Schools and clubs teaching programming to pupils of about 12 and up need a small mecanum-wheel robot car kit. It must drive forwards, sideways and on the spot, follow a line, look for obstacles ahead and to both sides, and obey a handheld remote or a phone. Pupils will hold the wheels, put cells in backwards and mix up plugs; none of this may do lasting damage. Teachers want to open a drive unit, show its gears and replace a worn one.

It runs indoors on smooth, dry floors and carries no payload. It should be cheap. The maker is a small producer of classroom electronics that assembles by hand and can pay only for small, simple moulds.

| Target or limit | Value |
|---|---|
| Yearly volume | 4,000 |
| Length × width × height, ready to drive | at most 210 × 160 × 130 mm |
| Mass with cells | at most 700 g |
| Forward speed on the level | at least 0.5 m/s |
| Slope, driving forwards | 10° |
| Clearance under the body, between the wheels | at least 10 mm |
| Supply and rated power | 7.4 V, 14 W |
| Running time at rated power | at least 45 min |
| Line to follow | black, 15 mm wide |
| Obstacle sensing | 5 cm to 3 m, over at least 160° |

It must accept what schools already own:

- **Cells:** two protected 18650 cells, 18.4 × 68 mm, charged outside the car.
- **Controller:** Raspberry Pi Pico, 51 × 21 mm, two rows of 20 pins, 17.78 mm apart.
- **Drive units:** interchangeable with the common classroom type. The shaft is 5.4 mm across and 3.7 mm over its flats. Two 3 mm holes lie 17.5 mm apart, 20.5 mm from the shaft.
- **Front attachment:** toy-brick pins on an 8 mm grid.

The designer's answer:

## What the floor asks of each wheel

I size for the full 700 g, which weighs 6.9 N. A 10° slope takes 6.9 × sin 10° = 1.2 N. I allow 15% of the weight, 1.0 N, for rolling. With 60 mm wheels, each of the four needs 2.2 × 0.03 / 4 = 0.017 N m.

Without suspension the car can rock onto two wheels, so one wheel may carry 3.4 N. A held wheel sees the drive's stall torque, 0.08 N m. These two figures load everything from the rollers to the motor.

## Choices that set the layout

| Question | Chosen | Alternative | Why it loses |
|---|---|---|---|
| Chassis | the 1.6 mm circuit board itself | 3 mm acrylic deck under a board | about 60 g more (17,000 mm² × 3 mm), plus another piece and its fixings |
| Rollers per wheel | 8 | 6 of the same size | the axle drops about 0.9 mm as one roller hands over to the next, against 0.25 mm |
| | | 10 | 32,000 more rollers a year to save 0.2 mm |
| Gear reduction | four stages | two equal stages | √48 ≈ 7:1 on a 9-tooth pinion needs a 62-tooth wheel on the axle, 32 mm across; it would stand 3 mm above the base's underside |
| Looking around | one range finder on a turning head | three fixed ones | three units to buy, and gaps between their views |

The motors lie lengthwise and face each other. Each reaches 54.8 mm from its axle, so a 116 mm wheelbase leaves 6.4 mm between the shaft ends. The track is 112.4 mm.

The board narrows to 78 mm beside the wheels, 3 mm clear on each side (1 mm at a short step behind the wings), and widens to 130 mm between them for the motor sockets and switch. Cells and holder weigh about 107 g and overhang the rear mounts. A knock of ten times their weight gives 10.5 N × 24.5 mm = 257 N mm. Over a section of 30 mm³ that is 9 MPa; FR4 bears over 300.

## A wheel that closes around its rollers

Each roller turns on a 2 mm steel pin at 45° to the axle. The pin is shut between two hub halves, so no pin needs its own fastener. The inner half grips each pin by 0.08 mm, and the eight stand by themselves while the wheel is closed. The outer half's pockets are free. Four screws draw the halves together.

With 3.4 N at mid-span, the pin sees 3.4 × 24 / 4 = 20 N mm, or 26 MPa; mild steel yields above 200.

Wheels come in two hands, two of each per car. A nylon coupling joins shaft flats to a hexagon in the hub. Small crush ribs on both take up the play on reversal.

## Forty-eight to one in a slim case

The motor turns at 9,600 rpm. The stages are 9:24, 12:36, 16:32 and 12:36, which makes 48:1 and 200 rpm at the wheel. After the motor's pinion, the gears sit on two axes 12 mm apart, so the train folds back and forth.

| Per wheel | Needed | Available |
|---|---|---|
| Torque on the slope | 0.017 N m | 0.03 running, 0.08 stalled |
| Speed on the level | 159 rpm for 0.5 m/s | about 181 rpm at 0.008 N m |

At stall the last mesh carries 0.08 / 0.009 = 8.9 N. Over 2.1 mm of face, with module 0.5 and a form factor of 0.25, that is 34 MPa. Conditioned nylon yields at about 45 MPa. Shock and fatigue from wheels grabbed again and again still have to be calculated. Acetal and nylon alternate along the train, so no gear meshes with its own material.

Two screws close the case and a hooked strap holds the motor, so a teacher can open the unit.

## Hanging the drives under a thin board

The standard gearbox holes face sideways and the board lies above them. An aluminium block, 15 × 5 × 24 mm, joins the two: two M3 bolts cross it and two M3 screws enter from above. A wheel load of 3.4 N acts 42.9 mm outboard, giving 146 N mm. Over half the block's thickness that puts 58 N on two screws.

## A head that turns and comes off

A 9 g servo hangs shaft down and rides with the face. Its horn is bolted to a small plate, held by four toy-brick pins on the 8 mm grid. Turning 26 g at about 30 mm radius up to 500°/s in 0.05 s takes about 0.004 N m. The servo gives 0.06 running.

At 90° the chin, 26.8 mm to each side, passes the upper board's edge by 1.2 mm. An overrun of 2.5° would use that up, so software must stop the servo at 90°. A 5 mm hole through plate and base reaches the servo's screw from below, so the head can be re-centred with the pins left in.

## Reading a 15 mm line

Three reflective sensors stand 10 mm apart. On a centred line the outer two aim 2.5 mm outside the black. Four clear spacers lower the sensors to 14.6 mm above the floor. From there the phototransistors' ±12° takes in 3 mm to each side, so the outer two also see some black. Whether the trimmers can allow for this, or the sensors must sit lower, has to be worked out.

## Surviving pupils

- **Reversed cells:** two MOSFETs back to back block them. They also switch the supply, so the slide switch works only their gates.
- **Held wheels:** the bridges limit each winding to 1.3 A, and a 0.6 A resettable fuse on each motor should open if the jam lasts. It is sure to do so only at about twice its rating, which is the motor's whole stall current of 1.2 A, so a smaller one must be chosen.
- **Mixed plugs:** leads between the boards have 2, 3, 4 or 5 ways, one count for each job. The battery plug fits nothing else. The four motor plugs are alike, and the bus plug also fits the three spare ports, which carry the same 3.3 V; a mix-up there stops or misdirects the car. The servo keeps its usual header with plus in the middle, so reversing it does no harm. Pushed on one pin to the side, it can; a shrouded header must replace the open one. The range finder's own header has no key, so its plug is bonded on with epoxy; pupils unplug that lead only at the shield, where it fits one socket, one way round. The radio is soldered to the shield. In a socket with one end hole blocked and that pin cut off, its other five pins would still go in backwards. The controller has no key, and can be damaged if connected backwards, as 5 V then lands on a 3.3 V pin. This need is missed. Before release, the shield must be changed so that it takes a school's own, unaltered Pico only the right way round. A stop that catches the USB socket, which overhangs by just over 1 mm, isn't enough: a tilted Pico still reaches the 5 V contact. Either a guide that keeps the board level before its pins enter, or a supply that stays off while the Pico is backwards, has to be worked out. The model has neither yet.

Motor leads rise through a slot in the middle of the base. The head's leads have slack for the full turn.

## Pieces and how they are made

| Pieces | Material | Process | What it asks of the shape |
|---|---|---|---|
| Base, shield, lead boards | FR4 | etched, populated, soldered | flat outlines, drilled holes |
| Hub halves | ABS | injection moulding | pockets open toward the joint |
| Roller core and tread | PA6, TPE | moulded, then overmoulded | bare core ends to hold |
| Coupling | PA6 | injection moulding | draft on hexagon and bore |
| Motor pinion; second and output gears; stub shaft | acetal | injection moulding | teeth drawn from one side (stub shaft: flats) |
| Crown and third gears | PA6 | injection moulding | third gear: the same; crown gear: parted at its disc's face |
| Gearbox case and cover | ABS | injection moulding | split on the motor's axis |
| Motor strap | TPU | injection moulding | side cores for its windows and shaft hole |
| Motor block | aluminium 6061-T6 | sawn bar, drilled, tapped | stock section |
| Face | acrylic | laser-cut, bent hot | one bend |
| Servo plate, spacers, pin rings | acrylic | laser-cut, fine holes drilled | flat |

Motors, servo, range finder, radio, cell holder, steel pins, brass standoffs, toy-brick pins and screws are bought.

## Building and servicing it

1. Solder the base with its sensors and spacers. Fit the standoffs and cell holder.
2. Stack each gear train in its cover, close it, hook on the strap and solder on the lead board.
3. Bolt the drives to their blocks and screw these under the base.
4. Close the wheels around their rollers, then fit couplings and wheels by hand.
5. Pin on the head; add the shield with its soldered radio, the controller and the leads. Check the range finder's plug and bond it on. Cells go in last.

Notches in the shield's edges let a screwdriver reach the block screws, so a drive comes off with the shield in place.

## Check against the brief

| Target | Verdict |
|---|---|
| 4,000 a year | not shown: fitting 128,000 rollers a year by hand has to be timed |
| Size | met: 189 × 141 × 111 mm, limit 210 × 160 × 130 |
| Mass | met by estimate, 560 of 700 g; to be weighed |
| Speed | met by calculation, 0.57 against 0.5 m/s, at 6 V on the motors |
| 10° slope | torque met, 0.017 of 0.03 N m; grip to be tested |
| Clearance | met: 14.6 against 10 mm, at the line sensors |
| 7.4 V, 14 W | not shown: motors draw about 9 W on the slope, and the 5 V loads must be added up against the other 5 W. Exceeded for seconds with all wheels held and the 5 V supply at full load, at up to 6.8 A; the buyer must be asked if 14 W binds there too |
| Running time | met: 2.2 Ah × 7.4 V / 14 W = 70 min, against 45 |
| 15 mm line | not shown: the outer sensors' view overlaps the line |
| Sensing | angle met, 180° against 160°; range to be tested |
| Cells, controller, drive units, brick grid | met in size: 74 mm of room for 68 mm cells, rows 17.78 mm apart, shaft and holes as asked, pins 16 and 24 mm apart |
| Abuse by pupils | reversed cells provided for, to be tested; held wheels open until the fuse is settled; mixed plugs missed at the controller and the servo's header |
| Sideways travel, turning on the spot, remote, phone | provided for by handed wheels, infrared receivers and Bluetooth; to be tested |
| Opening a drive unit | changing a gear missed by hand: the stub shaft's press, 0.03 mm over 6.9 mm of pin, holds with roughly 200 N. A puller or a lighter fit is needed |
| Cheap; small, simple moulds | not costed; moulded pieces stay under 60 mm, but the strap's side cores must go or be agreed with the maker |

These weak spots stay open:

- The hub's lobes pass only about 1 mm above the floor as rollers hand over, and less as the tread gives, by an amount still to be found. Thick carpet is out.
- With running clearances, the gears' contact ratio is an estimated 1.2, and just over 1 at the tolerance limits; the first mouldings must be measured.
- Without suspension an uneven floor can unload a wheel, and sideways travel then drifts.
- The wheels have no encoders, so distances are driven by time.
- The gearboxes are unsealed and greased once.

design.py (build123d, millimetres) builds the pieces and their assembly, and ends with product, the parts list, where each made piece names the folder of its shop programs. Its other words: bodies: what moves as one, the first standing still; joins: how the copies of a body hold; joints: a tree, each at 0 in the pose drawn; stops: copies that meet at the end of a range; couples: gears, screws, belts and cables; rolls: how it runs on the floor; cables: drawn only; order: each copy with the way it comes from, and how far; show: about six seconds of the product at work; along: threaded on before the wire is fixed; yearly: how many are made in a year; spec: the ratings, loads, sizes and flows of such a product; drives: what moves each axis; tolerances: datums, sizes and fits that matter, by piece. Part 1 of 3:

FILE: design.py
"""Four-wheel mecanum teaching car. +x is the car's left, -y is forward, the front axle lies at y = 0."""
import functools
import math

from build123d import *


# ---------------------------------------------------------------- chassis
WHEEL_R = 30
WHEELBASE = 116
TRACK = 112.4
MOTOR_X = 25.2
BOARD_T = 1.6
BASE_Z = 42.6
DECK_Z = BASE_Z + BOARD_T
NOSE_Y, TAIL_Y = -39.5, 145.5
NOSE_HALF, SHOULDER_Y = 28, -29.5
WAIST_HALF, WING_HALF, WING_Y = 39, 65, 29
TAIL_CORNER = 6
BASE_CORNER_R = 2
WIRE_SLOT = (14, 7)
M3_CLEAR = 3.2
# name, side, axle, way from the shaft to the motor, hand, angle of the wheel
DRIVES = [("front left", 1, 0, 1, 1, 20), ("front right", -1, 0, 1, -1, -6),
          ("rear left", 1, WHEELBASE, -1, -1, 24), ("rear right", -1, WHEELBASE, -1, 1, 10)]

# ---------------------------------------------------------------- wheel
ROLLERS = 8
ROLLER_R, TREAD_END_R, TREAD_L = 6, 5, 20.6
ROLLER_CIRCLE = WHEEL_R - ROLLER_R
ROLLER_ANGLE = 45
CORE_L, CORE_END_R = 23.5, 3.9
CORE_R, PIN_D, PIN_BORE = 4.2, 2, 2.2
ROLLER_PIN_L, POCKET_END = 28, 14.3  # the two pockets take a pin that is 0.5 too long
POCKET_PINCH, POCKET_PLAY = 0.08, 0.15  # the inner half grips each pin, the outer half is free
HUB_HALF, LAND_T = 14.2, 2
TAB_IN, TAB_OUT, TAB_R, TAB_TIP = 12, 15.8, 3.9, 26.8
RAMP_IN, RAMP_OUT, RAMP_SKEW = 6.5, 8, 27
PLEAT_R, RIDGE_R, LOBE_R = 30, 1, 1.5
LOBE = [(25.5, 2.4), (TAB_TIP, 10), (25.3, 14.2), (20.3, 14.2)]  # the tip falls away, to clear the floor as one roller hands over to the next
PAD = [(21, 0.9), (24.8, 3.7), (25.4, 7.1), (22.8, 7.1), (22.4, 4.9), (19.8, 3)]
PAD_H = 0.3
DRUM_R, DRUM_WALL = 17.2, 1.5
DISH_R, DISH_FLOOR_R, DISH_Z, DISH_STEPS = 17.5, 13.3, 10, 5
BOSS_FIELD_R, BUMPS, BUMP_CIRCLE, BUMP_R = 9.3, 6, 6.3, 1.2
HUB_FLOOR = 1.9
CENTRE_D, CENTRE_TUBE_D = 5.6, 8.4
RECESS_R, RECESS_Z = 15.5, 11.7
HUB_BOSS_D, HUB_BOSS_Z = 10, 14.7
HUB_SCREWS, HUB_SCREW_CIRCLE, WELL_D = 4, 12.5, 4.5
WELL_Z, WELL_BOSS_D, HUB_POST_D, SPIGOT_D, SPIGOT_H = 3, 6.8, 5.8, 4, 0.8
HEX_AF, HEX_L, HEX_FLOOR = 6.8, 7, 1.6
COUPLING_D, COUPLING_L = 8, 6
COUPLING_PLAY, RIB_D, RIB_CRUSH, RIB_AT, RIB_SHORT = 0.08, 0.8, 0.03, 1.3, 0.8  # crush ribs take up the play on flats and hexagon
TAP_CLEAR, TAP_PILOT = 2.4, 1.75  # for 2.2 tapping screws
DRAFT, PIN_DRAFT, SHUT_OFF, LEAD_IN = 1, 0.6, 3, 0.3

# ---------------------------------------------------------------- TT gear motor: x from the shaft to the motor, z along the shaft
BOX_NOSE, BOX_END, BOX_H, BOX_HALF, BOX_R = -11.2, 26.2, 22.6, 9.4, 3
BOX_WALL, BOX_DRAFT = 1.3, 0.6
NECK_END, NECK_HALF = 37, 8.8
NOSE_TAB, NOSE_TAB_T, NOSE_TAB_HOLE = 5, 1.25, 2.6
MOUNT_X, MOUNT_PITCH, MOUNT_D = 20.5, 17.5, 3.1  # TT gearbox pattern
SHAFT_D, SHAFT_FLATS, SHAFT_END, FLAT_START = 5.4, 3.7, 17.8, 10.3  # TT output shaft
SHAFT_BORE, COLLAR_D, COLLAR_H = 5.5, 8, 0.6
CASE_SCREW_AT, CASE_DOWEL_AT, DOWEL_D = (23.4, 5.6), (-8.6, 8.7), 1.6
SCREW_BOSS_D, DOWEL_BOSS_D = 4.6, 3.8
HOOK_X, HOOK_L, HOOK_W, HOOK_H = 31, 2.6, 3, 0.8
STRAP_W, STRAP_T, STRAP_STRETCH, STRAP_HOLE = 8, 1, 0.4, 4
MOTOR_D, MOTOR_FLATS, MOTOR_L, CAN_L = 20.1, 15.1, 25, 20  # FA-130 motor
MOTOR_NOSE_D, MOTOR_NOSE_L, MOTOR_TAIL_D, MOTOR_TAIL_L, MOTOR_SHAFT_L, ROTOR_L = 6.15, 1.7, 10, 2.3, 9.4, 38
ROTOR_FLAT, ROTOR_FLAT_L = 1.6, 5  # D-cut of the motor's shaft
CRADLE_PLAY, NOSE_PLAY, CRADLE_RIB_Y = 0.4, 0.1, 4  # the cradle takes cans up to 20.4 x 15.4
STRAP_HEEL = BOX_END + MOTOR_L + MOTOR_TAIL_L - STRAP_STRETCH
TERMINAL_Y, TERMINAL_Z, TERMINAL_HOLE = 5.6, -22.5, 1.4
LEAD_BOARD, LEAD_BOARD_X, LEAD_HOLE_AT, LEAD_HOLE = (17, 8, 1.0), 10, (1.6, 1.7), 1.0
MODULE, PRESSURE_ANGLE, BACKLASH = 0.5, 20, 0.1
PINION, CROWN = 9, 24
SMALL, LARGE = 12, 36  # second and last stage
MID_SMALL, MID_LARGE = 16, 32  # third stage
SHIFT, MID_SHIFT = 0.3, 0.15
GEAR_X = MODULE * (SMALL + LARGE) / 2
CROWN_IN_R, CROWN_R = 5.8, 7
PINION_L, PINION_BORE, PINION_DEPTH = 5, 1.98, 4.1
PINION_Z = MOTOR_SHAFT_L - PINION_DEPTH
# faces of the gears along the shaft
STUB_Z, CROWN_Z, SECOND_Z = (-7.9, -6.9), (-6.9, -4.2, -3.1, 3.2), (-6.7, -4.9, -2.5, 5.3)
THIRD_Z, OUTPUT_Z = (3.3, 4.9, 7.9), (5.5, 7.6, 7.9)
GEAR_BORE = 2.1  # with the shaft's bearings, the centres open by 0.15: contact ratio 1.2
THRUST_D, PRESS_BORE, PIN_SEAT, PIN_END_PLAY, PIN_BOSS_H = 7.4, 1.97, 2.05, 0.2, 2.2
GATE_DISH_D, GATE_DISH_H = 5.8, 0.5
GEAR_PIN_L, GEAR_PIN_Z, SHAFT_PIN_L, SHAFT_PIN_Z = 19, -8.3, 24, -13.8  # both pins are ground to length, as they set the end play
BLOCK, BLOCK_SCREW_PITCH, BLOCK_THREAD, BLOCK_DRILL = (15, 5, 24), 10, 6, 8

# ---------------------------------------------------------------- head: origin on the pan axis, under the foot
PAN = 28
FOOT_Z = 59.7
FACE_T, FACE_Y, BEND_R = 2, -28, 4
CHIN_HALF, FOOT_HALF = 26.8, 22.3
CHEEK, EAR_NOTCH, EAR_ROOT = (30.2, 18), (26, 33.3), (7.8, 33.3)
EAR = [(28.4, 40), (29.5, 46.5), (28.2, 50.1), (24.8, 51), (18.8, 49.4), (12.9, 45.6), (10.1, 40.4)]
FOOT_SIDE_Y, FOOT_END = -7, (7, 13)
EYE_Z, EYE_PITCH, EYE_D, EYE_L, EYE_HOLE = 20.2, 26.6, 16.4, 11.5, 17
NOSE_Z, CRYSTAL, NOSE_SLOT = 12.3, (10.2, 3.8, 3.4), (12, 4.8)
BROW_Z, BROW_SLOT = 30, (10.4, 3)
FACE_SCREWS, FACE_SCREW_Z, FACE_SCREW_HOLE = (45, 18.5), 20.6, 1.6
RANGER = (49, 22.5)
RANGER_PIN_Y, RANGER_PLUG_Z = FACE_Y + 6.5, 31
SERVO, SERVO_AXIS = (22.2, 11.8, 23.6), 5.9  # 9 g servo, 31 high over its spline
SERVO_LUG, SERVO_HOLES, SERVO_SHOULDER, TOWER_H = (32.4, 2.5), 28, 4.3, 4.2
SERVO_SEAMS, SEAM = (3.5, 15), 0.2
SPLINE_D, SPLINE_L, M2_CLEAR = 4.8, 3.2, 2.2
SERVO_Y = SERVO_AXIS - SERVO[0] / 2
HORN_T, HORN_HUB_D, HORN_H, HORN_ARMS, HORN_SCREW_AT = 1.5, 7, 4.8, (12.5, 9), (10.5, 6.8)
BRICK_GRID, BRICK_HOLE, BRICK_FLANGE, BRICK_GRIP, BUSH_D, BUSH_H = 8, 4.9, 0.8, 6.4, 7.4, 4  # toy-brick pin and bush
BRICK_PINS = [(x * BRICK_GRID, y * BRICK_GRID) for y in (-2, 1) for x in (1, -1)]
PLATE_W, PLATE_Y, PLATE_T, PLATE_R = 25, (-22, 13.5), 3, 4  # the front edge stands clear of the line sensors' solder joints
PLATE_Z = DECK_Z + BRICK_FLANGE
PLATE_HOLE, HORN_HOLE = 5, 1.5
SPLINE_ACCESS = 5  # through plate and base, to the screw in the servo's spline
RING_D, RING_T = 9.4, 4.5  # board and ring leave the pin's barb room to spring out

# ---------------------------------------------------------------- on the base board
SENSOR, SENSOR_PITCH, SENSOR_Y = (5.8, 10.2, 8), 10, -27
SENSOR_LEAD_D, SPACER_HOLE, SPACERS, SPACER_T = 0.7, 0.9, 4, 5
LAMP_X, LAMP_Y, LAMP_D, LAMP_L, LAMP_RISE, LAMP_LEAD = 31.3, -15.5, 10, 13.8, 5.8, 2.7
RECEIVERS_Y = (-34, 141)
RGB_AT = [(22.5, -35.6), (-22.5, -35.6), (-22.5, 140), (22.5, 140)]
INDICATOR_Y = -37
TRIMMERS_AT = [(26, 4), (-26, 13), (-26, 4)]
SWITCH_AT, SWITCH_PITCH, SWITCH_HOLE = (-58, 78), 4.7, 1.4
HEADER_PITCH, XH_PITCH, PH_PITCH, PIN_HOLE, POST_D, TAIL_L = 2.54, 2.5, 2.0, 1.0, 0.64, 1.0
BATTERY_AT, VH_PITCH, VH_HOLE = (0, 96), 3.96, 1.7  # JST VH, which fits no other socket on the car
# ways, place, turn; each kind of lead has a number of ways of its own
BASE_SOCKETS = {"supply": (2, (23, 97), 180), "signal": (3, (-36, 54), 90), "bus": (4, (28, 58), 270), "line": (5, (-36, 39), 90)}
MOTOR_SOCKET_AT, MOTOR_SOCKET_PITCH = (55.5, 42), 9  # a pair in the open on each wing, the front motor's inboard
MOTOR_SOCKETS = [(side * (MOTOR_SOCKET_AT[0] - way * MOTOR_SOCKET_PITCH / 2), MOTOR_SOCKET_AT[1]) for _, side, _, way, *_ in DRIVES]
HOLDER, HOLDER_Y, HOLDER_END = (78, 41, 21.5), 125, 2
CELL_D, CELL_L, CELL_PITCH, CELL_Z, CELL_STUD = 18.4, 68, 19.8, 12.6, 1.5  # protected 18650 cell
HOLDER_SEAT, HOLDER_SCREW_PITCH, HOLDER_LIP, EYELET_R = 3, 14, 0.3, 1.2

# ---------------------------------------------------------------- shield
STANDOFF_L, STANDOFF_AF = 20, 4.7
STANDOFFS_AT = [(24.5, 32), (24.5, 85.5), (-27, 37), (-27, 85.5)]
SHIELD_Z = DECK_Z + STANDOFF_L
SHIELD_TOP = SHIELD_Z + BOARD_T
SHIELD_X, SHIELD_Y, SHIELD_CORNER = (-31, 41), (28, 89.5), 9
DRIVER_D = 7  # notches through which the motor blocks' screws are reached
SHIELD_SOCKETS = {"bus": (4, (33.5, 41), 0), "port 1": (4, (20, 41), 0), "port 2": (4, (6.5, 41), 0),
                  "port 3": (4, (-7, 41), 0), "supply": (2, (-12, 82), 180),
                  "line": (5, (-26, 54), 90), "signal": (3, (-26, 71), 90)}
RANGER_SOCKET_AT, SERVO_HEADER_AT = (-18.5, 48), (10, 82)
PICO, PICO_AT, PICO_WAYS, PICO_ROWS = (51, 21, 1), (13, 60), 20, 17.78  # Raspberry Pi Pico
STRIP_H, HEADER_H, JUMPER_H = 8.5, 2.5, 14
RADIO, RADIO_AT, RADIO_WAYS = (15.6, 1.2, 37), (31, 77), 6
RADIO_MODULE, RADIO_PADS, RADIO_PAD_PITCH = (13, 0.8, 27), 13, 1.5
RADIO_CHIPS = [(-3.5, 6, (2.9, 1.1, 1.6)), (1.5, 6, (0.8, 0.8, 1.6)), (5, 6, (1.3, 0.9, 2)), (0, 30.5, (1.6, 1.4, 0.8))]

UP = (Align.CENTER, Align.CENTER, Align.MIN)
DOWN = (Align.CENTER, Align.CENTER, Align.MAX)
sin, cos, tan = (lambda a, f=f: f(math.radians(a)) for f in (math.sin, math.cos, math.tan))


def level(z):
    return Plane.XY.offset(z)


def turned(point, angle):
    return (point[0] * cos(angle) - point[1] * sin(angle), point[0] * sin(angle) + point[1] * cos(angle))


def row(ways, pitch, at=(0, 0), turn=0):
    """The pins of a connector, pin 1 first."""
    return [tuple(a + b for a, b in zip(at, turned(((k - (ways - 1) / 2) * pitch, 0), turn))) for k in range(ways)]


def both(point):
    return [point, (point[0], -point[1])]


def pegs(diameter, start, end, places=((0, 0),), draft=0):
    """Round bosses or cores from one level to another, narrowing by the draft."""
    with BuildPart() as part:
        with BuildSketch(level(start)):
            with Locations(*places):
                Circle(diameter / 2)
        extrude(amount=end - start, taper=draft)
    return part.part


def turning(outline):
    """A solid of revolution about z from (radius, height) corners."""
    with BuildPart() as part:
        with BuildSketch(Plane.XZ):
            Polygon(*outline, align=None)
        revolve(axis=Axis.Z)
    return part.part


def lead_in(diameter, z, way, places=((0, 0),)):
    """The chamfer at the mouth of a bore that runs from z along +z (1) or -z (-1)."""
    with BuildPart() as part:
        with Locations(*[(*at, z) for at in places]):
            add(turning([(0, 0), (diameter / 2 + LEAD_IN, 0), (diameter / 2 - 0.2, way * (LEAD_IN + 0.2)), (0, way * (LEAD_IN + 0.2))]))
    return part.part


def running_bore(start, end):
    """A roller's bore for its steel pin, formed by two drafted pins that meet at its middle."""
    r, flare = PIN_BORE / 2, (end - start) / 2 * tan(PIN_DRAFT)
    return turning([(0, start), (r + flare + LEAD_IN, start), (r + flare, start + LEAD_IN), (r, (start + end) / 2),
                    (r + flare, end - LEAD_IN), (r + flare + LEAD_IN, end), (0, end)])


def gear_bore(start, end):
    """A gear's bore is parallel, so that the gear can't rock on its pin."""
    r = GEAR_BORE / 2
    return turning([(0, start), (r + LEAD_IN, start), (r, start + LEAD_IN), (r, end - LEAD_IN), (r + LEAD_IN, end), (0, end)])


def flatted(diameter, flats):
    """A circle with two flats that face along x."""
    with BuildSketch() as sketch:
        Circle(diameter / 2)
        Rectangle(flats, diameter + 1, mode=Mode.INTERSECT)
    return sketch.sketch


# ================================================================ wheel
def roller_plane(along=0, hand=1):
    """Square to the first roller's pin; x points away from the axle."""
    way = Vector(0, hand * sin(ROLLER_ANGLE), cos(ROLLER_ANGLE))
    return Plane(Vector(ROLLER_CIRCLE, 0, 0) + way * along, x_dir=(1, 0, 0), z_dir=way)


def pleat(tab, ramp, reach=18):
    """The wedge between one tab's face and the ramp that runs beside the next roller."""
    pin = roller_plane()
    normal = pin.x_dir * sin(RAMP_SKEW) - pin.y_dir * cos(RAMP_SKEW)
    origin = pin.origin + normal * ramp
    slope = Plane(origin.rotate(Axis.Z, 360 / ROLLERS), z_dir=normal.rotate(Axis.Z, 360 / ROLLERS))
    with BuildPart() as wedge:
        with Locations((8, 0, -reach)):
            Box(2 * reach, 2.5 * reach, 2 * reach, align=Align.MIN)
        split(bisect_by=roller_plane(tab))
        split(bisect_by=slope)
    return wedge.part


@functools.cache
def pleated_ring():
    """The show face of the rim, from the dish to beyond the tabs, with its ridges blended."""
    with BuildPart() as ring:
        add(turning([(DISH_R + 0.4, -3), (PLEAT_R + 1, -3), (PLEAT_R, HUB_HALF), (DISH_R + 0.4, HUB_HALF)]))
        with PolarLocations(0, ROLLERS):
            add(pleat(TAB_OUT, RAMP_OUT), mode=Mode.SUBTRACT)
        fillet([e for e in ring.edges().filter_by(GeomType.LINE) if e.bounding_box().min.Z > HUB_HALF - 0.01], RIDGE_R)
    return ring.part


def pocket_slot(width, floor, end):
    """A slot along the first roller's pin that opens toward the other half; floor and end are measured from the pin's axis and middle."""
    corners = [turned(p, ROLLER_ANGLE) for p in ((TAB_IN - 0.5, floor), (end, floor), (end, -floor))]
    seat = (TAB_IN + POCKET_END) / 2 * cos(ROLLER_ANGLE)
    with BuildPart() as slot:
        with BuildSketch(Plane.YZ.offset(ROLLER_CIRCLE)):
            Polygon(*corners[::-1], (corners[0][0], corners[2][1] - 3.5), (corners[2][0], corners[2][1] - 3.5), align=None)
        extrude(amount=width, both=True)
        with BuildSketch(Plane.XZ):
            Polygon(*[(ROLLER_CIRCLE + side * (width / 2 + (seat - z) * tan(PIN_DRAFT)), z) for side, z in ((-1, 0), (1, 0), (1, HUB_HALF), (-1, HUB_HALF))], align=None)
        extrude(amount=WHEEL_R, both=True, mode=Mode.INTERSECT)
    return slot.part


def pin_pocket(width):
    """The seat of a pin's end, with a lead-in on both walls"""
    floor, pin = max(width, PIN_D) / 2, roller_plane()
    side = [(width / 2 + 2 * LEAD_IN, TAB_IN - LEAD_IN), (width / 2 - LEAD_IN, TAB_IN + 2 * LEAD_IN)]
    with BuildPart() as pocket:
        with BuildSketch(Plane(pin.origin, x_dir=pin.x_dir, z_dir=-pin.y_dir)):
            Polygon(*side, *[(-x, along) for x, along in side[::-1]], align=None)
        extrude(amount=TAB_R, both=True)
        add(pocket_slot(2 * width, floor, POCKET_END - 1), mode=Mode.INTERSECT)
        add(pocket_slot(width, floor, POCKET_END))
    return pocket.part


@functools.cache
def lobed_flange():
    """The pleated rim with its tabs, on a solid drum."""
    with BuildPart() as under:
        add(turning([(DRUM_R - 0.2, -4), (PLEAT_R + 2, -4), (PLEAT_R + 2, HUB_HALF - LAND_T), (DRUM_R, HUB_HALF - LAND_T)]))
        with PolarLocations(0, ROLLERS):
            add(pleat(TAB_IN, RAMP_IN), mode=Mode.SUBTRACT)
    tip = TAB_TIP - ROLLER_CIRCLE + 0.1
    with BuildPart() as trim:
        with BuildSketch(roller_plane(TAB_IN - 1)):
            with BuildLine():
                RadiusArc((tip, 0), (tip - TAB_R, TAB_R), -TAB_R)
                Polyline((tip - TAB_R, TAB_R), (-3.5, TAB_R + 1.4), (-3.5, 12), (8, 12), (8, 0), (tip, 0))
            make_face()
        extrude(amount=TAB_OUT - TAB_IN + 2)
    with BuildPart() as outline:
        with BuildSketch(level(HUB_HALF + 0.5)) as lobes:
            Polygon(*[turned(p, k * 360 / ROLLERS) for k in range(ROLLERS) for p in LOBE], align=None)
            fillet([v for v in lobes.vertices() if math.hypot(v.X, v.Y) < TAB_TIP + 2], LOBE_R)
        extrude(amount=-HUB_HALF - 0.5, taper=DRAFT)
    with BuildPart() as flange:
        add(pleated_ring())
        add(pegs(2 * DISH_R + 0.8, 0, HUB_HALF))
        add(outline.part, mode=Mode.INTERSECT)
        add(under.part, mode=Mode.SUBTRACT)
        with PolarLocations(0, ROLLERS):
            add(trim.part, mode=Mode.SUBTRACT)
    return flange.part


HUB_SCREWS_AT = [turned((HUB_SCREW_CIRCLE, 0), 45 + k * 360 / HUB_SCREWS) for k in range(HUB_SCREWS)]


def posts(diameter, height):
    """Screw posts that merge with the drum's wall."""
    with BuildPart() as part:
        with BuildSketch():
            with PolarLocations(HUB_SCREW_CIRCLE, HUB_SCREWS, 45):
                Circle(diameter / 2)
                Rectangle(DRUM_R - HUB_SCREW_CIRCLE - 1.3, diameter - 2, align=(Align.MIN, Align.CENTER))
        extrude(amount=height, taper=-DRAFT)
    return part.part


@functools.cache
def outer_hub():
    under = DISH_Z - HUB_FLOOR
    run, rise = (DISH_R - DISH_FLOOR_R) / (DISH_STEPS - 0.6), (HUB_HALF - DISH_Z) / DISH_STEPS
    steps = [p for k in range(DISH_STEPS) for p in ((DISH_FLOOR_R + k * run, DISH_Z + k * rise), (DISH_FLOOR_R + (k + 0.4) * run, DISH_Z + (k + 1) * rise))]
    pocket = pin_pocket(PIN_D + POCKET_PLAY)
    with BuildPart() as hub:
        add(lobed_flange())
        with PolarLocations(0, ROLLERS):
            add(pocket, mode=Mode.SUBTRACT)
        add(turning([(0, -1), (DRUM_R - DRUM_WALL, -1), (DRUM_R - DRUM_WALL - 0.2, under), (0, under)]), mode=Mode.SUBTRACT)
        add(pegs(CENTRE_TUBE_D - 0.4, 0.4, under + 0.5, draft=-DRAFT))
        add(posts(HUB_POST_D, under + 0.5))
        add(pegs(SPIGOT_D, 0, -SPIGOT_H, HUB_SCREWS_AT, 2))
        add(turning([(0, -1), (CENTRE_D / 2 + 0.15, -1), (CENTRE_D / 2, under), (CENTRE_D / 2, DISH_Z), (CENTRE_D / 2 + 0.8, DISH_Z), (CENTRE_D / 2 + 1.2, DISH_Z - 0.5),
                     (BOSS_FIELD_R - 1, DISH_Z - 0.5), (BOSS_FIELD_R, DISH_Z), *steps, (DISH_R, HUB_HALF + 1), (0, HUB_HALF + 1)]), mode=Mode.SUBTRACT)
        with Locations((0, 0, DISH_Z - 0.8)):
            with PolarLocations(BUMP_CIRCLE, BUMPS):
                Sphere(BUMP_R, arc_size1=0, align=None)
        with BuildSketch(level(HUB_HALF)):
            with PolarLocations(0, ROLLERS):
                Polygon(*PAD, align=None)
        extrude(amount=PAD_H)
        add(pegs(TAP_PILOT + 0.1, -SPIGOT_H, under - 1, HUB_SCREWS_AT, PIN_DRAFT), mode=Mode.SUBTRACT)
    return hub.part


@functools.cache
def inner_hub():
    under, floor = RECESS_Z - HUB_FLOOR, HUB_BOSS_Z - HEX_L
    pocket = pin_pocket(PIN_D - POCKET_PINCH)
    with BuildPart() as hub:
        add(lobed_flange())
        with PolarLocations(0, ROLLERS):
            add(pocket, mode=Mode.SUBTRACT)
        add(turning([(0, -1), (DRUM_R - DRUM_WALL, -1), (DRUM_R - DRUM_WALL - 0.2, under), (0, under)]), mode=Mode.SUBTRACT)
        add(posts(WELL_BOSS_D, under + 0.5))
        add(turning([(0, RECESS_Z), (RECESS_R, RECESS_Z), (DISH_R, HUB_HALF), (DISH_R, HUB_HALF + 1), (0, HUB_HALF + 1)]), mode=Mode.SUBTRACT)
        add(turning([(CENTRE_D / 2, 0), (CENTRE_TUBE_D / 2 - 0.2, 0), (CENTRE_TUBE_D / 2, floor - HEX_FLOOR - 1), (HUB_BOSS_D / 2 + 0.1, floor - 0.5),
                     (HUB_BOSS_D / 2 + 0.2, RECESS_Z), (HUB_BOSS_D / 2, HUB_BOSS_Z), (0, HUB_BOSS_Z), (0, floor - HEX_FLOOR), (CENTRE_D / 2 - 0.15, floor - HEX_FLOOR)]))
        with BuildSketch(level(HUB_BOSS_Z)):
            RegularPolygon((HEX_AF + COUPLING_PLAY) / 2, 6, major_radius=False, rotation=30)
        extrude(amount=-HEX_L, taper=PIN_DRAFT, mode=Mode.SUBTRACT)
        add(pegs(TAP_CLEAR, 0, floor, [(0, 0), *HUB_SCREWS_AT]), mode=Mode.SUBTRACT)
        add(pegs(WELL_D, WELL_Z, HUB_HALF, HUB_SCREWS_AT, -DRAFT), mode=Mode.SUBTRACT)
        add(pegs(SPIGOT_D + 0.15, 0, SPIGOT_H + 0.6, HUB_SCREWS_AT, 2), mode=Mode.SUBTRACT)
        add(lead_in(SPIGOT_D + 0.15, 0, 1, HUB_SCREWS_AT), mode=Mode.SUBTRACT)
        add(turning([(0, HUB_BOSS_Z - 1), (HEX_AF / 2 - 0.2, HUB_BOSS_Z - 1), (HEX_AF / 2 + 0.8, HUB_BOSS_Z), (0, HUB_BOSS_Z)]), mode=Mode.SUBTRACT)
    return hub.part


def make_outer_hub_a():
    return outer_hub()


def make_inner_hub_a():
    return inner_hub()


def make_outer_hub_b():
    return mirror(outer_hub(), Plane.XZ)


def make_inner_hub_b():
    return mirror(inner_hub(), Plane.XZ)


def make_roller_core():
    half = CORE_L / 2
    with BuildPart() as core:
        with BuildSketch(Plane.XZ) as section:
            Polygon((0, -half), (CORE_END_R, -half), (CORE_R, 0), (CORE_END_R, half), (0, half), align=None)
            fillet([v for v in section.vertices() if abs(v.X - CORE_END_R) < 0.01], 0.5)
        revolve(axis=Axis.Z)
        add(running_bore(-half, half), mode=Mode.SUBTRACT)
    return core.part


def make_roller_tread():
    half = TREAD_L / 2
    seat = CORE_R - (CORE_R - CORE_END_R) * TREAD_L / CORE_L
    with BuildPart() as tread:
        with BuildSketch(Plane.XZ) as section:
            with BuildLine():
                ThreePointArc((TREAD_END_R, -half), (ROLLER_R, 0), (TREAD_END_R, half))
                Polyline((TREAD_END_R, half), (seat, half), (CORE_R, 0), (seat, -half), (TREAD_END_R, -half))
            make_face()
            fillet([v for v in section.vertices() if abs(v.X - TREAD_END_R) < 0.01], 0.4)
        revolve(axis=Axis.Z)
    return tread.part


COUPLING_Z = TRACK / 2 - MOTOR_X - HUB_BOSS_Z - COUPLING_L


def make_coupling():
    """Hexagon and bore taper as their mates do; a pair of ribs on each loaded face takes the torque both ways."""
    depth, bore = SHAFT_END - COUPLING_Z, (SHAFT_D + COUPLING_PLAY, SHAFT_FLATS + COUPLING_PLAY)
    hex_ribs = [turned(p, k * 120) for k in range(3) for p in both(((HEX_AF + COUPLING_PLAY - RIB_D) / 2 + RIB_CRUSH, RIB_AT))]
    flat_ribs = [turned(p, k * 180) for k in range(2) for p in both(((SHAFT_FLATS + RIB_D) / 2 - RIB_CRUSH, RIB_AT))]
    with BuildPart() as coupling:
        add(pegs(COUPLING_D, COUPLING_L, 0, draft=0.6))
        with BuildSketch(level(COUPLING_L)):
            RegularPolygon(HEX_AF / 2, 6, major_radius=False, rotation=30)
        extrude(amount=HEX_L, taper=PIN_DRAFT)
        chamfer(coupling.edges().group_by(Axis.Z)[-1], 0.3)
        add(pegs(RIB_D, COUPLING_L, COUPLING_L + HEX_L - RIB_SHORT, hex_ribs, PIN_DRAFT))
        extrude(flatted(*bore), amount=depth, taper=0.5, mode=Mode.SUBTRACT)
        extrude(flatted(*(size + 2 * LEAD_IN for size in bore)), amount=LEAD_IN + 0.1, taper=45, mode=Mode.SUBTRACT)
        add(pegs(RIB_D, RIB_SHORT, depth, flat_ribs, -0.5))
        add(pegs(TAP_CLEAR, 0, COUPLING_L + HEX_L), mode=Mode.SUBTRACT)
    return coupling.part


# ================================================================ gear motor
def spur(teeth, shift):
    """Involute teeth; the first points along x."""
    pitch_r = MODULE * teeth / 2
    base, tip, root = pitch_r * cos(PRESSURE_ANGLE), pitch_r + MODULE * (1 + shift), pitch_r - MODULE * (1.25 - shift)
    involute = lambda r: math.sqrt((r / base) ** 2 - 1) - math.acos(base / r)
    half = lambda r: math.degrees((math.pi / 2 + 2 * shift * tan(PRESSURE_ANGLE)) / teeth - BACKLASH / (4 * pitch_r) + involute(pitch_r) - involute(max(r, base)))
    with BuildSketch() as sketch:
        with BuildLine():
            for k in range(teeth):
                at = lambda r, side, k=k: turned((r, 0), k * 360 / teeth + side * half(r))
                middle = (max(root, base) + tip) / 2
                ThreePointArc(at(root, -1), at(middle, -1), at(tip, -1))
                Line(at(tip, -1), at(tip, 1))
                ThreePointArc(at(tip, 1), at(middle, 1), at(root, 1))
                Line(at(root, 1), at(root, -1, k + 1))
        make_face()
    return sketch.sketch


def d_cut(diameter):
    """The section of the motor shaft's end, with its flat toward +x."""
    with BuildSketch() as sketch:
        Circle(diameter / 2)
        with Locations((ROTOR_FLAT - PIN_D / 2, 0)):
            Rectangle(diameter, diameter, align=(Align.MIN, Align.CENTER), mode=Mode.SUBTRACT)
    return sketch.sketch


def make_motor_pinion():
    """The flat carries the torque, so the press is light; the shaft's end stops on the bore's floor."""
    with BuildPart() as pinion:
        extrude(spur(PINION, SHIFT), amount=PINION_L)
        extrude(d_cut(PINION_BORE), amount=PINION_DEPTH, mode=Mode.SUBTRACT)
        add(turning([(0, 0), (PINION_BORE / 2 + LEAD_IN, 0), (0, PINION_BORE / 2 + LEAD_IN)]), mode=Mode.SUBTRACT)
    return pinion.part


def make_crown_gear():
    foot, back, face, top = CROWN_Z
    crest = -MODULE * (PINION / 2 + SHIFT - 0.8)
    with BuildPart() as tooth:
        with BuildSketch(Plane.YZ.offset(CROWN_IN_R)):
            Polygon((-0.5, face), (0.5, face), (0.14, crest), (-0.14, crest), align=None)
        extrude(amount=CROWN_R - CROWN_IN_R - 0.05)
    with BuildPart() as gear:
        extrude(level(foot) * spur(SMALL, SHIFT), amount=back - foot)
        add(pegs(2 * CROWN_R, back, face))
        add(pegs(4.6, face, top, draft=DRAFT))
        with PolarLocations(0, CROWN):
            add(tooth.part)
        add(gear_bore(foot, top), mode=Mode.SUBTRACT)
    return gear.part


def make_second_gear():
    foot, web, neck, top = SECOND_Z
    with BuildPart() as gear:
        extrude(level(foot) * spur(LARGE, -SHIFT), amount=web - foot)
        add(pegs(MODULE * (MID_SMALL + 3), web, neck, draft=3))
        extrude(level(neck) * spur(MID_SMALL, MID_SHIFT), amount=top - neck)
        add(pegs(GATE_DISH_D, top, top - GATE_DISH_H, draft=10), mode=Mode.SUBTRACT)  # clears the output gear's gate mark
        add(gear_bore(foot, top - GATE_DISH_H), mode=Mode.SUBTRACT)
    return gear.part


def make_third_gear():
    foot, web, top = THIRD_Z
    with BuildPart() as gear:
        extrude(level(foot) * spur(MID_LARGE, -MID_SHIFT), amount=web - foot)
        extrude(level(web) * spur(SMALL, SHIFT), amount=top - web)
        add(gear_bore(foot, top), mode=Mode.SUBTRACT)
    return gear.part


def shaft_end(start):
    """One end of the output shaft, with its flats."""
    with BuildPart() as shaft:
        add(pegs(SHAFT_D, start, FLAT_START))
        extrude(level(FLAT_START) * flatted(SHAFT_D, SHAFT_FLATS), amount=SHAFT_END - FLAT_START, taper=0.5)
        chamfer(shaft.edges().group_by(Axis.Z)[-1], 0.3)
    return shaft.part


def make_output_gear():
    foot, web, thrust = OUTPUT_Z
    seat = SHAFT_PIN_Z + SHAFT_PIN_L
    with BuildPart() as gear:
        extrude(level(foot) * spur(LARGE, -SHIFT), amount=web - foot)
        add(pegs(THRUST_D, web, thrust))
        add(shaft_end(thrust))
        add(pegs(PRESS_BORE, foot, seat), mode=Mode.SUBTRACT)
        add(lead_in(PRESS_BORE, foot, 1), mode=Mode.SUBTRACT)
        add(pegs(TAP_PILOT, seat + 1.1, SHAFT_END), mode=Mode.SUBTRACT)
    return gear.part


def make_stub_shaft():
    thrust, foot = (-z for z in STUB_Z)
    with BuildPart() as stub:
        add(pegs(THRUST_D, foot, thrust))
        add(shaft_end(thrust))
        add(pegs(PRESS_BORE, foot, -SHAFT_PIN_Z), mode=Mode.SUBTRACT)
        add(lead_in(PRESS_BORE, foot, 1), mode=Mode.SUBTRACT)
        add(pegs(TAP_PILOT, 1 - SHAFT_PIN_Z, SHAFT_END), mode=Mode.SUBTRACT)
    return stub.part


def box_outside(inset=0):
    """Half of the gearbox, without its motor cradle, from the parting at z = 0."""
    with BuildPart() as body:
        with BuildSketch() as plan:
            with Locations((BOX_NOSE + inset, 0)):
                Rectangle(BOX_END - BOX_NOSE - 2 * inset, BOX_H - 2 * inset, align=(Align.MIN, Align.CENTER))
            fillet(plan.vertices().group_by(Axis.X)[0], BOX_R - inset)
        extrude(amount=BOX_HALF - inset, taper=BOX_DRAFT)
        if not inset:
            fillet(body.edges().group_by(Axis.Z)[-1].sort_by(Axis.X)[:-1], 0.6)
    return body.part


def cradle(diameter, half, start, end, draft=BOX_DRAFT):
    """The motor's section along x, above the parting, with draft on its ends."""
    with BuildPart() as part:
        with BuildSketch(Plane.YZ.offset(start)):
            Circle(diameter / 2)
        extrude(amount=end - start)
        with BuildSketch():
            with Locations((start, 0)):
                Rectangle(end - start, diameter + 2, align=(Align.MIN, Align.CENTER))
        extrude(amount=half, taper=draft, mode=Mode.INTERSECT)
    return part.part


@functools.cache
def box_half():
    inside = BOX_HALF - BOX_WALL
    with BuildPart() as bosses:
        with BuildSketch():
            for way in (1, -1):
                with Locations((MOUNT_X, way * MOUNT_PITCH / 2)):
                    Circle(MOUNT_D / 2 + 1.1)
                for (x, y), diameter in ((CASE_SCREW_AT, SCREW_BOSS_D), (CASE_DOWEL_AT, DOWEL_BOSS_D)):
                    with Locations((x, way * y)):
                        Circle(diameter / 2)
                Polygon(*[(x, way * y) for x, y in ((MOUNT_X, 8), (CASE_SCREW_AT[0], 4.6), (BOX_END - 0.6, 4.6), (BOX_END - 0.6, 10.6), (MOUNT_X, 10.6))][::way], align=None)
        extrude(amount=inside + 0.3, taper=-BOX_DRAFT)
    with BuildPart() as room:
        add(box_outside(BOX_WALL))
        add(bosses.part, mode=Mode.SUBTRACT)
    with BuildPart() as half:
        add(box_outside())
        add(cradle(BOX_H - 0.2, NECK_HALF, BOX_END - 1, NECK_END, SHUT_OFF))
        with BuildSketch():
            with Locations((BOX_NOSE - NOSE_TAB / 2 + 0.5, 0)):
                RectangleRounded(NOSE_TAB + 1, NOSE_TAB, 0.6)
            with Locations((BOX_NOSE - NOSE_TAB / 2, 0)):
                Circle(NOSE_TAB_HOLE / 2, mode=Mode.SUBTRACT)
        extrude(amount=NOSE_TAB_T)
        add(pegs(COLLAR_D, BOX_HALF, BOX_HALF + COLLAR_H))
        with BuildSketch(Plane.XZ):
            Polygon((HOOK_X, NECK_HALF), (HOOK_X + HOOK_L, NECK_HALF), (HOOK_X + 0.7, NECK_HALF + HOOK_H), (HOOK_X, NECK_HALF + HOOK_H), align=None)
        extrude(amount=HOOK_W / 2, both=True)
        add(room.part, mode=Mode.SUBTRACT)
        add(cradle(MOTOR_D + CRADLE_PLAY, (MOTOR_FLATS + CRADLE_PLAY) / 2, BOX_END - 0.08, NECK_END + 1), mode=Mode.SUBTRACT)
        with BuildSketch(Plane.YZ.offset(BOX_END + 1)):  # crush ribs on the can's flat
            with Locations(*row(2, 2 * CRADLE_RIB_Y, (0, (MOTOR_FLATS + RIB_D) / 2 - RIB_CRUSH))):
                Circle(RIB_D / 2)
        extrude(amount=NECK_END - BOX_END - 2)
        add(cradle(MOTOR_NOSE_D + NOSE_PLAY, MOTOR_NOSE_D, BOX_END - BOX_WALL - 0.5, BOX_END + 1), mode=Mode.SUBTRACT)
        add(pegs(SHAFT_BORE, inside, BOX_HALF + COLLAR_H), mode=Mode.SUBTRACT)
        add(lead_in(SHAFT_BORE, inside, 1), mode=Mode.SUBTRACT)
        add(pegs(MOUNT_D, BOX_HALF, 0, both((MOUNT_X, MOUNT_PITCH / 2)), -PIN_DRAFT), mode=Mode.SUBTRACT)
    return half.part


def make_gearbox_case():
    with BuildPart() as case:
        add(box_half())
        add(pegs(4.6, BOX_HALF - 1, -CROWN_Z[0] + 0.1, [(GEAR_X, 0)], DRAFT))
        add(pegs(PIN_SEAT, 0, PIN_END_PLAY - GEAR_PIN_Z, [(GEAR_X, 0)]), mode=Mode.SUBTRACT)
        add(pegs(1.4, 0, 7, both(CASE_SCREW_AT), PIN_DRAFT), mode=Mode.SUBTRACT)
        add(lead_in(PIN_SEAT, 0.1 - CROWN_Z[0], 1, [(GEAR_X, 0)]), mode=Mode.SUBTRACT)
        add(pegs(DOWEL_D + 0.1, 0, 2.6, both(CASE_DOWEL_AT)), mode=Mode.SUBTRACT)
        add(lead_in(DOWEL_D + 0.1, 0, 1, both(CASE_DOWEL_AT)), mode=Mode.SUBTRACT)
    return case.part


CASE_SCREW_Z = BOX_HALF - 1.6


def make_gearbox_cover():
    """The gear pin is pressed home in its boss, and the gears are stacked on it."""
    with BuildPart() as cover:
        add(box_half())
        add(pegs(4.4, BOX_HALF, BOX_HALF + PIN_BOSS_H, [(GEAR_X, 0)], 2))
        add(pegs(PRESS_BORE, 0, GEAR_PIN_Z + GEAR_PIN_L, [(GEAR_X, 0)]), mode=Mode.SUBTRACT)
        add(lead_in(PRESS_BORE, BOX_HALF - BOX_WALL, 1, [(GEAR_X, 0)]), mode=Mode.SUBTRACT)
        add(pegs(2.05, 0, BOX_HALF, both(CASE_SCREW_AT), PIN_DRAFT), mode=Mode.SUBTRACT)
        add(pegs(3.5, CASE_SCREW_Z, BOX_HALF, both(CASE_SCREW_AT)), mode=Mode.SUBTRACT)
        add(pegs(DOWEL_D, 0, -2, both(CASE_DOWEL_AT), 2))
    return cover.part


def make_motor_strap():
    """x along the motor, y across the gearbox's thickness. It is moulded short, and stretches over the motor's rear boss; the shaft passes through it."""
    heel, toe = STRAP_HEEL, HOOK_X - 2.6
    with BuildPart() as strap:
        with BuildSketch() as section:
            with Locations((toe, 0)):
                Rectangle(heel + STRAP_T - toe, 2 * (NECK_HALF + STRAP_T), align=(Align.MIN, Align.CENTER))
                fillet(section.vertices().group_by(Axis.X)[-1], 2 + STRAP_T)
            with Locations((toe - 3, 0)):
                with Locations(((heel - toe + 3) / 2, 0)):
                    RectangleRounded(heel - toe + 3, 2 * NECK_HALF, 2, mode=Mode.SUBTRACT)
        extrude(amount=STRAP_W / 2, both=True, taper=BOX_DRAFT)
        with Locations((HOOK_X, 0, 0)):
            Box(HOOK_L + 0.4, BOX_H, HOOK_W + 0.4, align=(Align.MIN, Align.CENTER, Align.CENTER), mode=Mode.SUBTRACT)
        with BuildSketch(Plane.YZ.offset(heel)):
            Circle(STRAP_HOLE / 2)
        extrude(amount=2 * STRAP_T, both=True, mode=Mode.SUBTRACT)
    return strap.part


def make_motor_can():
    """The can with its two magnets and the front bush; the shaft points along z."""
    with BuildPart() as can:
        extrude(flatted(MOTOR_D, MOTOR_FLATS), amount=-CAN_L)
        fillet(can.edges().group_by(Axis.Z)[-1], 0.8)
        add(pegs(MOTOR_NOSE_D, 0, MOTOR_NOSE_L))
        add(pegs(13.4, -CAN_L, -1), mode=Mode.SUBTRACT)
        add(pegs(PIN_D + 0.04, -1, MOTOR_NOSE_L), mode=Mode.SUBTRACT)
    return can.part


def make_motor_end_cap():
    with BuildPart() as cap:
        extrude(level(-CAN_L) * flatted(MOTOR_D, MOTOR_FLATS), amount=CAN_L - MOTOR_L)
        fillet(cap.edges().group_by(Axis.Z)[0], 1)
        add(pegs(MOTOR_TAIL_D, -MOTOR_L, -MOTOR_L - MOTOR_TAIL_L))
        add(pegs(6, -CAN_L, -MOTOR_L + 1), mode=Mode.SUBTRACT)
        add(pegs(PIN_D + 0.04, -MOTOR_L + 1, -MOTOR_L - MOTOR_TAIL_L), mode=Mode.SUBTRACT)
        with BuildSketch(Plane.YZ.offset(MOTOR_FLATS / 2)):
            with Locations((TERMINAL_Y, TERMINAL_Z), (-TERMINAL_Y, TERMINAL_Z)):
                Circle(TERMINAL_HOLE / 2 - 0.1)
        extrude(amount=LEAD_BOARD_X + LEAD_BOARD[2] + 0.8 - MOTOR_FLATS / 2)
    return cap.part


def make_motor_rotor():
    """Shaft, three wound poles and commutator."""
    with BuildPart() as rotor:
        add(pegs(PIN_D, MOTOR_SHAFT_L - ROTOR_L, MOTOR_SHAFT_L - ROTOR_FLAT_L))
        extrude(level(MOTOR_SHAFT_L) * d_cut(PIN_D), amount=-ROTOR_FLAT_L)
        add(pegs(4, -MOTOR_L + 1.1, -1.1))
        add(pegs(10, -17.5, -3))
        add(pegs(12.6, -15, -5.5))
        with Locations((0, 0, -10)):
            with PolarLocations(5, 3):
                Box(4, 1.5, 16, mode=Mode.SUBTRACT)
    return rotor.part


LEAD_BOARD_HOLES = {"motor": row(2, 2 * TERMINAL_Y), "lead": row(2, 2 * LEAD_HOLE_AT[0], (0, LEAD_HOLE_AT[1]))}


def make_lead_board():
    with BuildPart() as board:
        with BuildSketch():
            RectangleRounded(*LEAD_BOARD[:2], 1)
        extrude(amount=LEAD_BOARD[2])
        add(pegs(TERMINAL_HOLE, 0, LEAD_BOARD[2], LEAD_BOARD_HOLES["motor"]), mode=Mode.SUBTRACT)
        add(pegs(LEAD_HOLE, 0, LEAD_BOARD[2], LEAD_BOARD_HOLES["lead"]), mode=Mode.SUBTRACT)
    return board.part


BLOCK_HOLES_Z = [WHEEL_R - BASE_Z + way * MOUNT_PITCH / 2 for way in (1, -1)]


def make_motor_block():
    """Its top face, which seats under the base, lies at z = 0."""
    with BuildPart() as block:
        Box(*BLOCK, align=DOWN)
        with BuildSketch(Plane.XZ):
            with Locations(*[(0, z) for z in BLOCK_HOLES_Z]):
                Circle(M3_CLEAR / 2)
        extrude(amount=BLOCK[1], both=True, mode=Mode.SUBTRACT)
        add(pegs(3, 0, -BLOCK_THREAD, row(2, BLOCK_SCREW_PITCH)), mode=Mode.SUBTRACT)
        add(pegs(2.5, 0, -BLOCK_DRILL, row(2, BLOCK_SCREW_PITCH)), mode=Mode.SUBTRACT)
        add(lead_in(3, 0, -1, row(2, BLOCK_SCREW_PITCH)), mode=Mode.SUBTRACT)
    return block.part


# ================================================================ head
BEND_Y, BEND_Z = FACE_Y + FACE_T + BEND_R, FACE_T + BEND_R
SERVO_HOLES_AT = row(2, SERVO_HOLES, (0, SERVO_Y), 90)


def face_sketch():
    """The upright part of the face, in x and height."""
    with BuildSketch() as sketch:
        with BuildLine():
            Line((0, BEND_Z), (CHIN_HALF, BEND_Z))
            ThreePointArc((CHIN_HALF, BEND_Z), CHEEK, EAR_NOTCH)
            Spline(EAR_NOTCH, *EAR, EAR_ROOT)
            Polyline(EAR_ROOT, (0, EAR_ROOT[1]), (0, BEND_Z))
        make_face()
        mirror(about=Plane.YZ)
        with Locations(*row(2, EYE_PITCH, (0, EYE_Z))):
            Circle(EYE_HOLE / 2, mode=Mode.SUBTRACT)
        for z, slot in ((NOSE_Z, NOSE_SLOT), (BROW_Z, BROW_SLOT)):
            with Locations((0, z)):
                SlotOverall(*slot, mode=Mode.SUBTRACT)
        with Locations((0, FACE_SCREW_Z)):
            with GridLocations(*FACE_SCREWS, 2, 2):
                Circle(FACE_SCREW_HOLE / 2, mode=Mode.SUBTRACT)
    return sketch.sketch


def foot_sketch():
    side = [(FOOT_HALF, BEND_Y), (FOOT_HALF, FOOT_SIDE_Y), FOOT_END]
    with BuildSketch() as sketch:
        Polygon(*side, *[(-x, y) for x, y in side[::-1]], align=None)
        fillet([v for v in sketch.vertices() if v.Y > BEND_Y + 1], 4)
        with Locations((0, SERVO_Y)):
            Rectangle(SERVO[1] + 0.4, SERVO[0] + 0.4, mode=Mode.SUBTRACT)
        with Locations(*SERVO_HOLES_AT):
            Circle(M2_CLEAR / 2, mode=Mode.SUBTRACT)
    return sketch.sketch


def make_face_plate():
    with BuildPart() as taper:
        for angle in range(0, 91, 15):
            outward = Vector(0, -sin(angle), -cos(angle))
            with BuildSketch(Plane(Vector(0, BEND_Y, BEND_Z) + outward * (BEND_R + FACE_T / 2), x_dir=(1, 0, 0), z_dir=Vector(1, 0, 0).cross(outward))):
                Rectangle(2 * (FOOT_HALF + (CHIN_HALF - FOOT_HALF) * angle / 90), 2 * FACE_T)
        loft()
    with BuildPart() as face:
        with BuildSketch(Plane.YZ):
            with Locations((BEND_Y, BEND_Z)):
                Circle(BEND_R + FACE_T)
                Circle(BEND_R, mode=Mode.SUBTRACT)
        extrude(amount=CHIN_HALF + 1, both=True)
        add(taper.part, mode=Mode.INTERSECT)
        extrude(foot_sketch(), amount=FACE_T, dir=(0, 0, 1))
        extrude(Plane.XZ.offset(-FACE_Y) * face_sketch(), amount=FACE_T, dir=(0, 1, 0))
    return face.part


RANGER_PINS = row(4, HEADER_PITCH, (0, BROW_Z - FACE_SCREW_Z))


def make_range_finder():
    """The board's front lies at z = 0; its three chips are on the back."""
    with BuildPart() as board:
        Box(*RANGER, BOARD_T, align=DOWN)
        with GridLocations(*FACE_SCREWS, 2, 2):
            Hole(FACE_SCREW_HOLE / 2)
        add(pegs(POST_D, 0, -BOARD_T, RANGER_PINS), mode=Mode.SUBTRACT)
        with Locations(*[(x, -1, -BOARD_T) for x in (-14, 0, 14)]):
            Box(4, 9, 1.5, align=DOWN)
    return board.part


def make_transducer():
    with BuildPart() as can:
        Cylinder(EYE_D / 2, EYE_L, align=UP)
        fillet(can.edges().sort_by(Axis.Z)[-1], 0.5)
        add(pegs(EYE_D - 3.8, EYE_L, EYE_L - 5), mode=Mode.SUBTRACT)
        add(turning([(0, EYE_L - 5), (1, EYE_L - 5), (3.6, EYE_L - 2), (3.3, EYE_L - 2), (0, EYE_L - 4)]))
    return can.part


def make_transducer_mesh():
    with BuildPart() as mesh:
        with BuildSketch(level(EYE_L - 1.2)):
            Circle(EYE_D / 2 - 1.9)
            with Locations(*[p for p in GridLocations(1.1, 1.1, 9, 9).local_locations if p.position.length < 4.8]):  # woven gauze
                Rectangle(0.7, 0.7, mode=Mode.SUBTRACT)
        extrude(amount=0.4)
    return mesh.part


def make_crystal():
    with BuildPart() as crystal:
        with BuildSketch():
            SlotOverall(*CRYSTAL[:2])
        extrude(amount=CRYSTAL[2])
        fillet(crystal.edges().group_by(Axis.Z)[-1], 0.4)
    return crystal.part


def make_range_finder_pin():
    """An angled header pin with its solder cone."""
    back = FACE_Y + FACE_T - RANGER_PIN_Y
    with BuildPart() as pin:
        add(turning([(0, back - POST_D / 2), (POST_D / 2, back - POST_D / 2), (POST_D / 2, 0), (0.8, 0), (0.3, 1.2), (0, 1.2)]))
        with Locations(Location((0, 0, back + 0.05), (-90, 0, 0))):
            Cylinder(POST_D / 2 - 0.02, 6.5, align=UP)
    return pin.part

def make_servo_case():
    """Shaft down; z = 0 is the face of the lugs that lies on the foot."""
    length, width, height = SERVO
    with BuildPart() as case:
        with Locations((0, SERVO_Y, -SERVO_SHOULDER)):
            Box(width, length, height, align=UP)
        fillet(case.edges().filter_by(Axis.Z), 0.8)
        with Locations((0, SERVO_Y, 0)):
            Box(width, SERVO_LUG[0], SERVO_LUG[1], align=UP)
        add(pegs(M2_CLEAR, 0, SERVO_LUG[1], SERVO_HOLES_AT), mode=Mode.SUBTRACT)
        with BuildSketch(*[level(z) for z in SERVO_SEAMS]):
            with Locations((0, SERVO_Y)):
                Rectangle(width + 1, length + 1)
                RectangleRounded(width - 2 * SEAM, length - 2 * SEAM, 0.6, mode=Mode.SUBTRACT)
        extrude(amount=SEAM, mode=Mode.SUBTRACT)
        add(pegs(width - 0.2, -SERVO_SHOULDER, -SERVO_SHOULDER - TOWER_H))
        add(pegs(5, -SERVO_SHOULDER, -SERVO_SHOULDER - TOWER_H, [(0, -SERVO_AXIS)]))
        add(pegs(SPLINE_D + 0.1, -SERVO_SHOULDER - TOWER_H, -SERVO_SHOULDER - 1), mode=Mode.SUBTRACT)
        add(pegs(9.2, -SERVO_SHOULDER - 3, -SERVO_SHOULDER - 0.8), mode=Mode.SUBTRACT)
    return case.part


def make_servo_output():
    tip = -SERVO_SHOULDER - TOWER_H - SPLINE_L
    with BuildPart() as output:
        add(pegs(9, -SERVO_SHOULDER - 2.95, -SERVO_SHOULDER - 0.85))
        add(pegs(SPLINE_D, tip, -SERVO_SHOULDER - 1))
        add(pegs(1.35, tip, tip + 5), mode=Mode.SUBTRACT)
    return output.part


HORN_SCREWS_AT = row(2, 2 * HORN_SCREW_AT[0], turn=90) + row(2, 2 * HORN_SCREW_AT[1])
HORN_FLOOR = FOOT_Z + FACE_T - SERVO_SHOULDER - TOWER_H - SPLINE_L - PLATE_Z - PLATE_T


def make_servo_horn():
    with BuildPart() as horn:
        with BuildSketch():
            SlotOverall(2 * HORN_ARMS[0], 4.4, rotation=90)
            SlotOverall(2 * HORN_ARMS[1], 4)
        extrude(amount=HORN_T)
        add(pegs(HORN_HUB_D, 0, HORN_H))
        add(pegs(SPLINE_D - 0.04, HORN_FLOOR, HORN_H), mode=Mode.SUBTRACT)
        add(pegs(1.9, 0, HORN_FLOOR), mode=Mode.SUBTRACT)
        add(pegs(HORN_HOLE, 0, HORN_T, HORN_SCREWS_AT), mode=Mode.SUBTRACT)
    return horn.part


def make_servo_plate():
    with BuildPart() as plate:
        with BuildSketch():
            with Locations((0, sum(PLATE_Y) / 2)):
                RectangleRounded(PLATE_W, PLATE_Y[1] - PLATE_Y[0], PLATE_R)
            with Locations(*BRICK_PINS):
                Circle(PLATE_HOLE / 2, mode=Mode.SUBTRACT)
            Circle(SPLINE_ACCESS / 2, mode=Mode.SUBTRACT)
            with Locations(*HORN_SCREWS_AT):
                Circle(FACE_SCREW_HOLE / 2, mode=Mode.SUBTRACT)
        extrude(amount=PLATE_T)
    return plate.part


def cross_axle(shrink=0):
    with BuildSketch() as sketch:
        Rectangle(6, 1.8 - shrink)
        Rectangle(1.8 - shrink, 6)
        Circle(2.4 - shrink / 2, mode=Mode.INTERSECT)
    return sketch.sketch


def make_axle_pin():
    """z = 0 is the underside of its flange."""
    grip, friction = BRICK_GRIP, BRICK_HOLE / 2 + 0.03  # its friction ridges are drawn as one round
    with BuildPart() as pin:
        add(turning([(1.6, 0), (1.6, -grip - 1), (2.35, -grip - 1), (2.75, -grip - 0.3), (2.75, -grip), (friction, -grip),
                     (friction, 0), (3.1, 0), (3.1, BRICK_FLANGE), (0, BRICK_FLANGE), (0, 0)]))
        with Locations((0, 0, -1.5)):
            Box(1, 6, grip, align=DOWN, mode=Mode.SUBTRACT)
        extrude(level(BRICK_FLANGE) * cross_axle(), amount=7.8)
        chamfer(pin.edges().group_by(Axis.Z)[-1].filter_by(GeomType.CIRCLE), 0.5)
    return pin.part


def make_half_bush():
    r = BUSH_D / 2
    with BuildPart() as bush:
        add(turning([(0, 0), (r, 0), (r, 1.2), (r - 0.8, 1.8), (r - 0.8, BUSH_H - 1.8), (r, BUSH_H - 1.2), (r, BUSH_H), (0, BUSH_H)]))
        extrude(cross_axle(0.04), amount=BUSH_H, mode=Mode.SUBTRACT)
    return bush.part


def make_pin_ring():
    with BuildPart() as ring:
        Cylinder(RING_D / 2, RING_T, align=UP)
        Hole(BRICK_HOLE / 2)
    return ring.part


# ================================================================ boards and what stands on them
SENSORS_AT = row(3, SENSOR_PITCH, (0, SENSOR_Y), 180)
SENSOR_LEADS_AT = [row(4, HEADER_PITCH, at, 90) for at in SENSORS_AT]  # two T-1 packages in line
LAMPS_AT = row(2, 2 * LAMP_X, (0, LAMP_Y), 180)
TRIMMER_PINS = [(-HEADER_PITCH, -HEADER_PITCH / 2), (0, HEADER_PITCH / 2), (HEADER_PITCH, -HEADER_PITCH / 2)]
BLOCK_X = MOTOR_X - BOX_HALF - BLOCK[1] / 2
BLOCKS_AT = [(side * BLOCK_X, axle + way * MOUNT_X) for _, side, axle, way, *_ in DRIVES]
BLOCK_SCREWS_AT = [p for at in BLOCKS_AT for p in row(2, BLOCK_SCREW_PITCH, at, 90)]
HOLDER_SCREWS_AT = row(2, HOLDER_SCREW_PITCH, (0, HOLDER_Y))
BASE_PINS = {**{name: row(ways, XH_PITCH, at, turn) for name, (ways, at, turn) in BASE_SOCKETS.items()},
             **{f"motor {k + 1}": row(2, PH_PITCH, at) for k, at in enumerate(MOTOR_SOCKETS)},
             **{f"sensor {k + 1}": leads for k, leads in enumerate(SENSOR_LEADS_AT)},
             **{f"lamp {k + 1}": row(2, HEADER_PITCH, at) for k, at in enumerate(LAMPS_AT)},
             **{f"receiver {k + 1}": row(3, HEADER_PITCH, (0, y)) for k, y in enumerate(RECEIVERS_Y)},
             **{f"trimmer {k + 1}": [(x + u, y + v) for u, v in TRIMMER_PINS] for k, (x, y) in enumerate(TRIMMERS_AT)}}
SWITCH_PINS = row(3, SWITCH_PITCH, SWITCH_AT, 90)
BATTERY_PINS = row(2, VH_PITCH, BATTERY_AT, 90)
PICO_STRIPS_AT = row(2, PICO_ROWS, PICO_AT, 90)
SHIELD_PINS = {**{name: row(ways, XH_PITCH, at, turn) for name, (ways, at, turn) in SHIELD_SOCKETS.items()},
               "ranger": row(4, PH_PITCH, RANGER_SOCKET_AT, 90), "servo": row(3, HEADER_PITCH, SERVO_HEADER_AT),
               "controller": row(PICO_WAYS, HEADER_PITCH, PICO_STRIPS_AT[1], 180) + row(PICO_WAYS, HEADER_PITCH, PICO_STRIPS_AT[0]),
               "radio": row(RADIO_WAYS, HEADER_PITCH, RADIO_AT)}


def base_outline():
    wing_end = WHEELBASE - WING_Y
    side = [(NOSE_HALF, NOSE_Y), (WAIST_HALF, SHOULDER_Y), (WAIST_HALF, WING_Y), (WING_HALF, WING_Y), (WING_HALF, wing_end),
            (WAIST_HALF + 2, wing_end), (WAIST_HALF + 2, wing_end + 5), (WAIST_HALF, wing_end + 9),
            (WAIST_HALF, TAIL_Y - TAIL_CORNER), (WAIST_HALF - TAIL_CORNER, TAIL_Y)]
    with BuildSketch() as sketch:
        Polygon(*side, *[(-x, y) for x, y in side[::-1]], align=None)
        fillet(sketch.vertices(), BASE_CORNER_R)
        with Locations((0, WHEELBASE / 2)):
            SlotOverall(*WIRE_SLOT, mode=Mode.SUBTRACT)
    return sketch.sketch
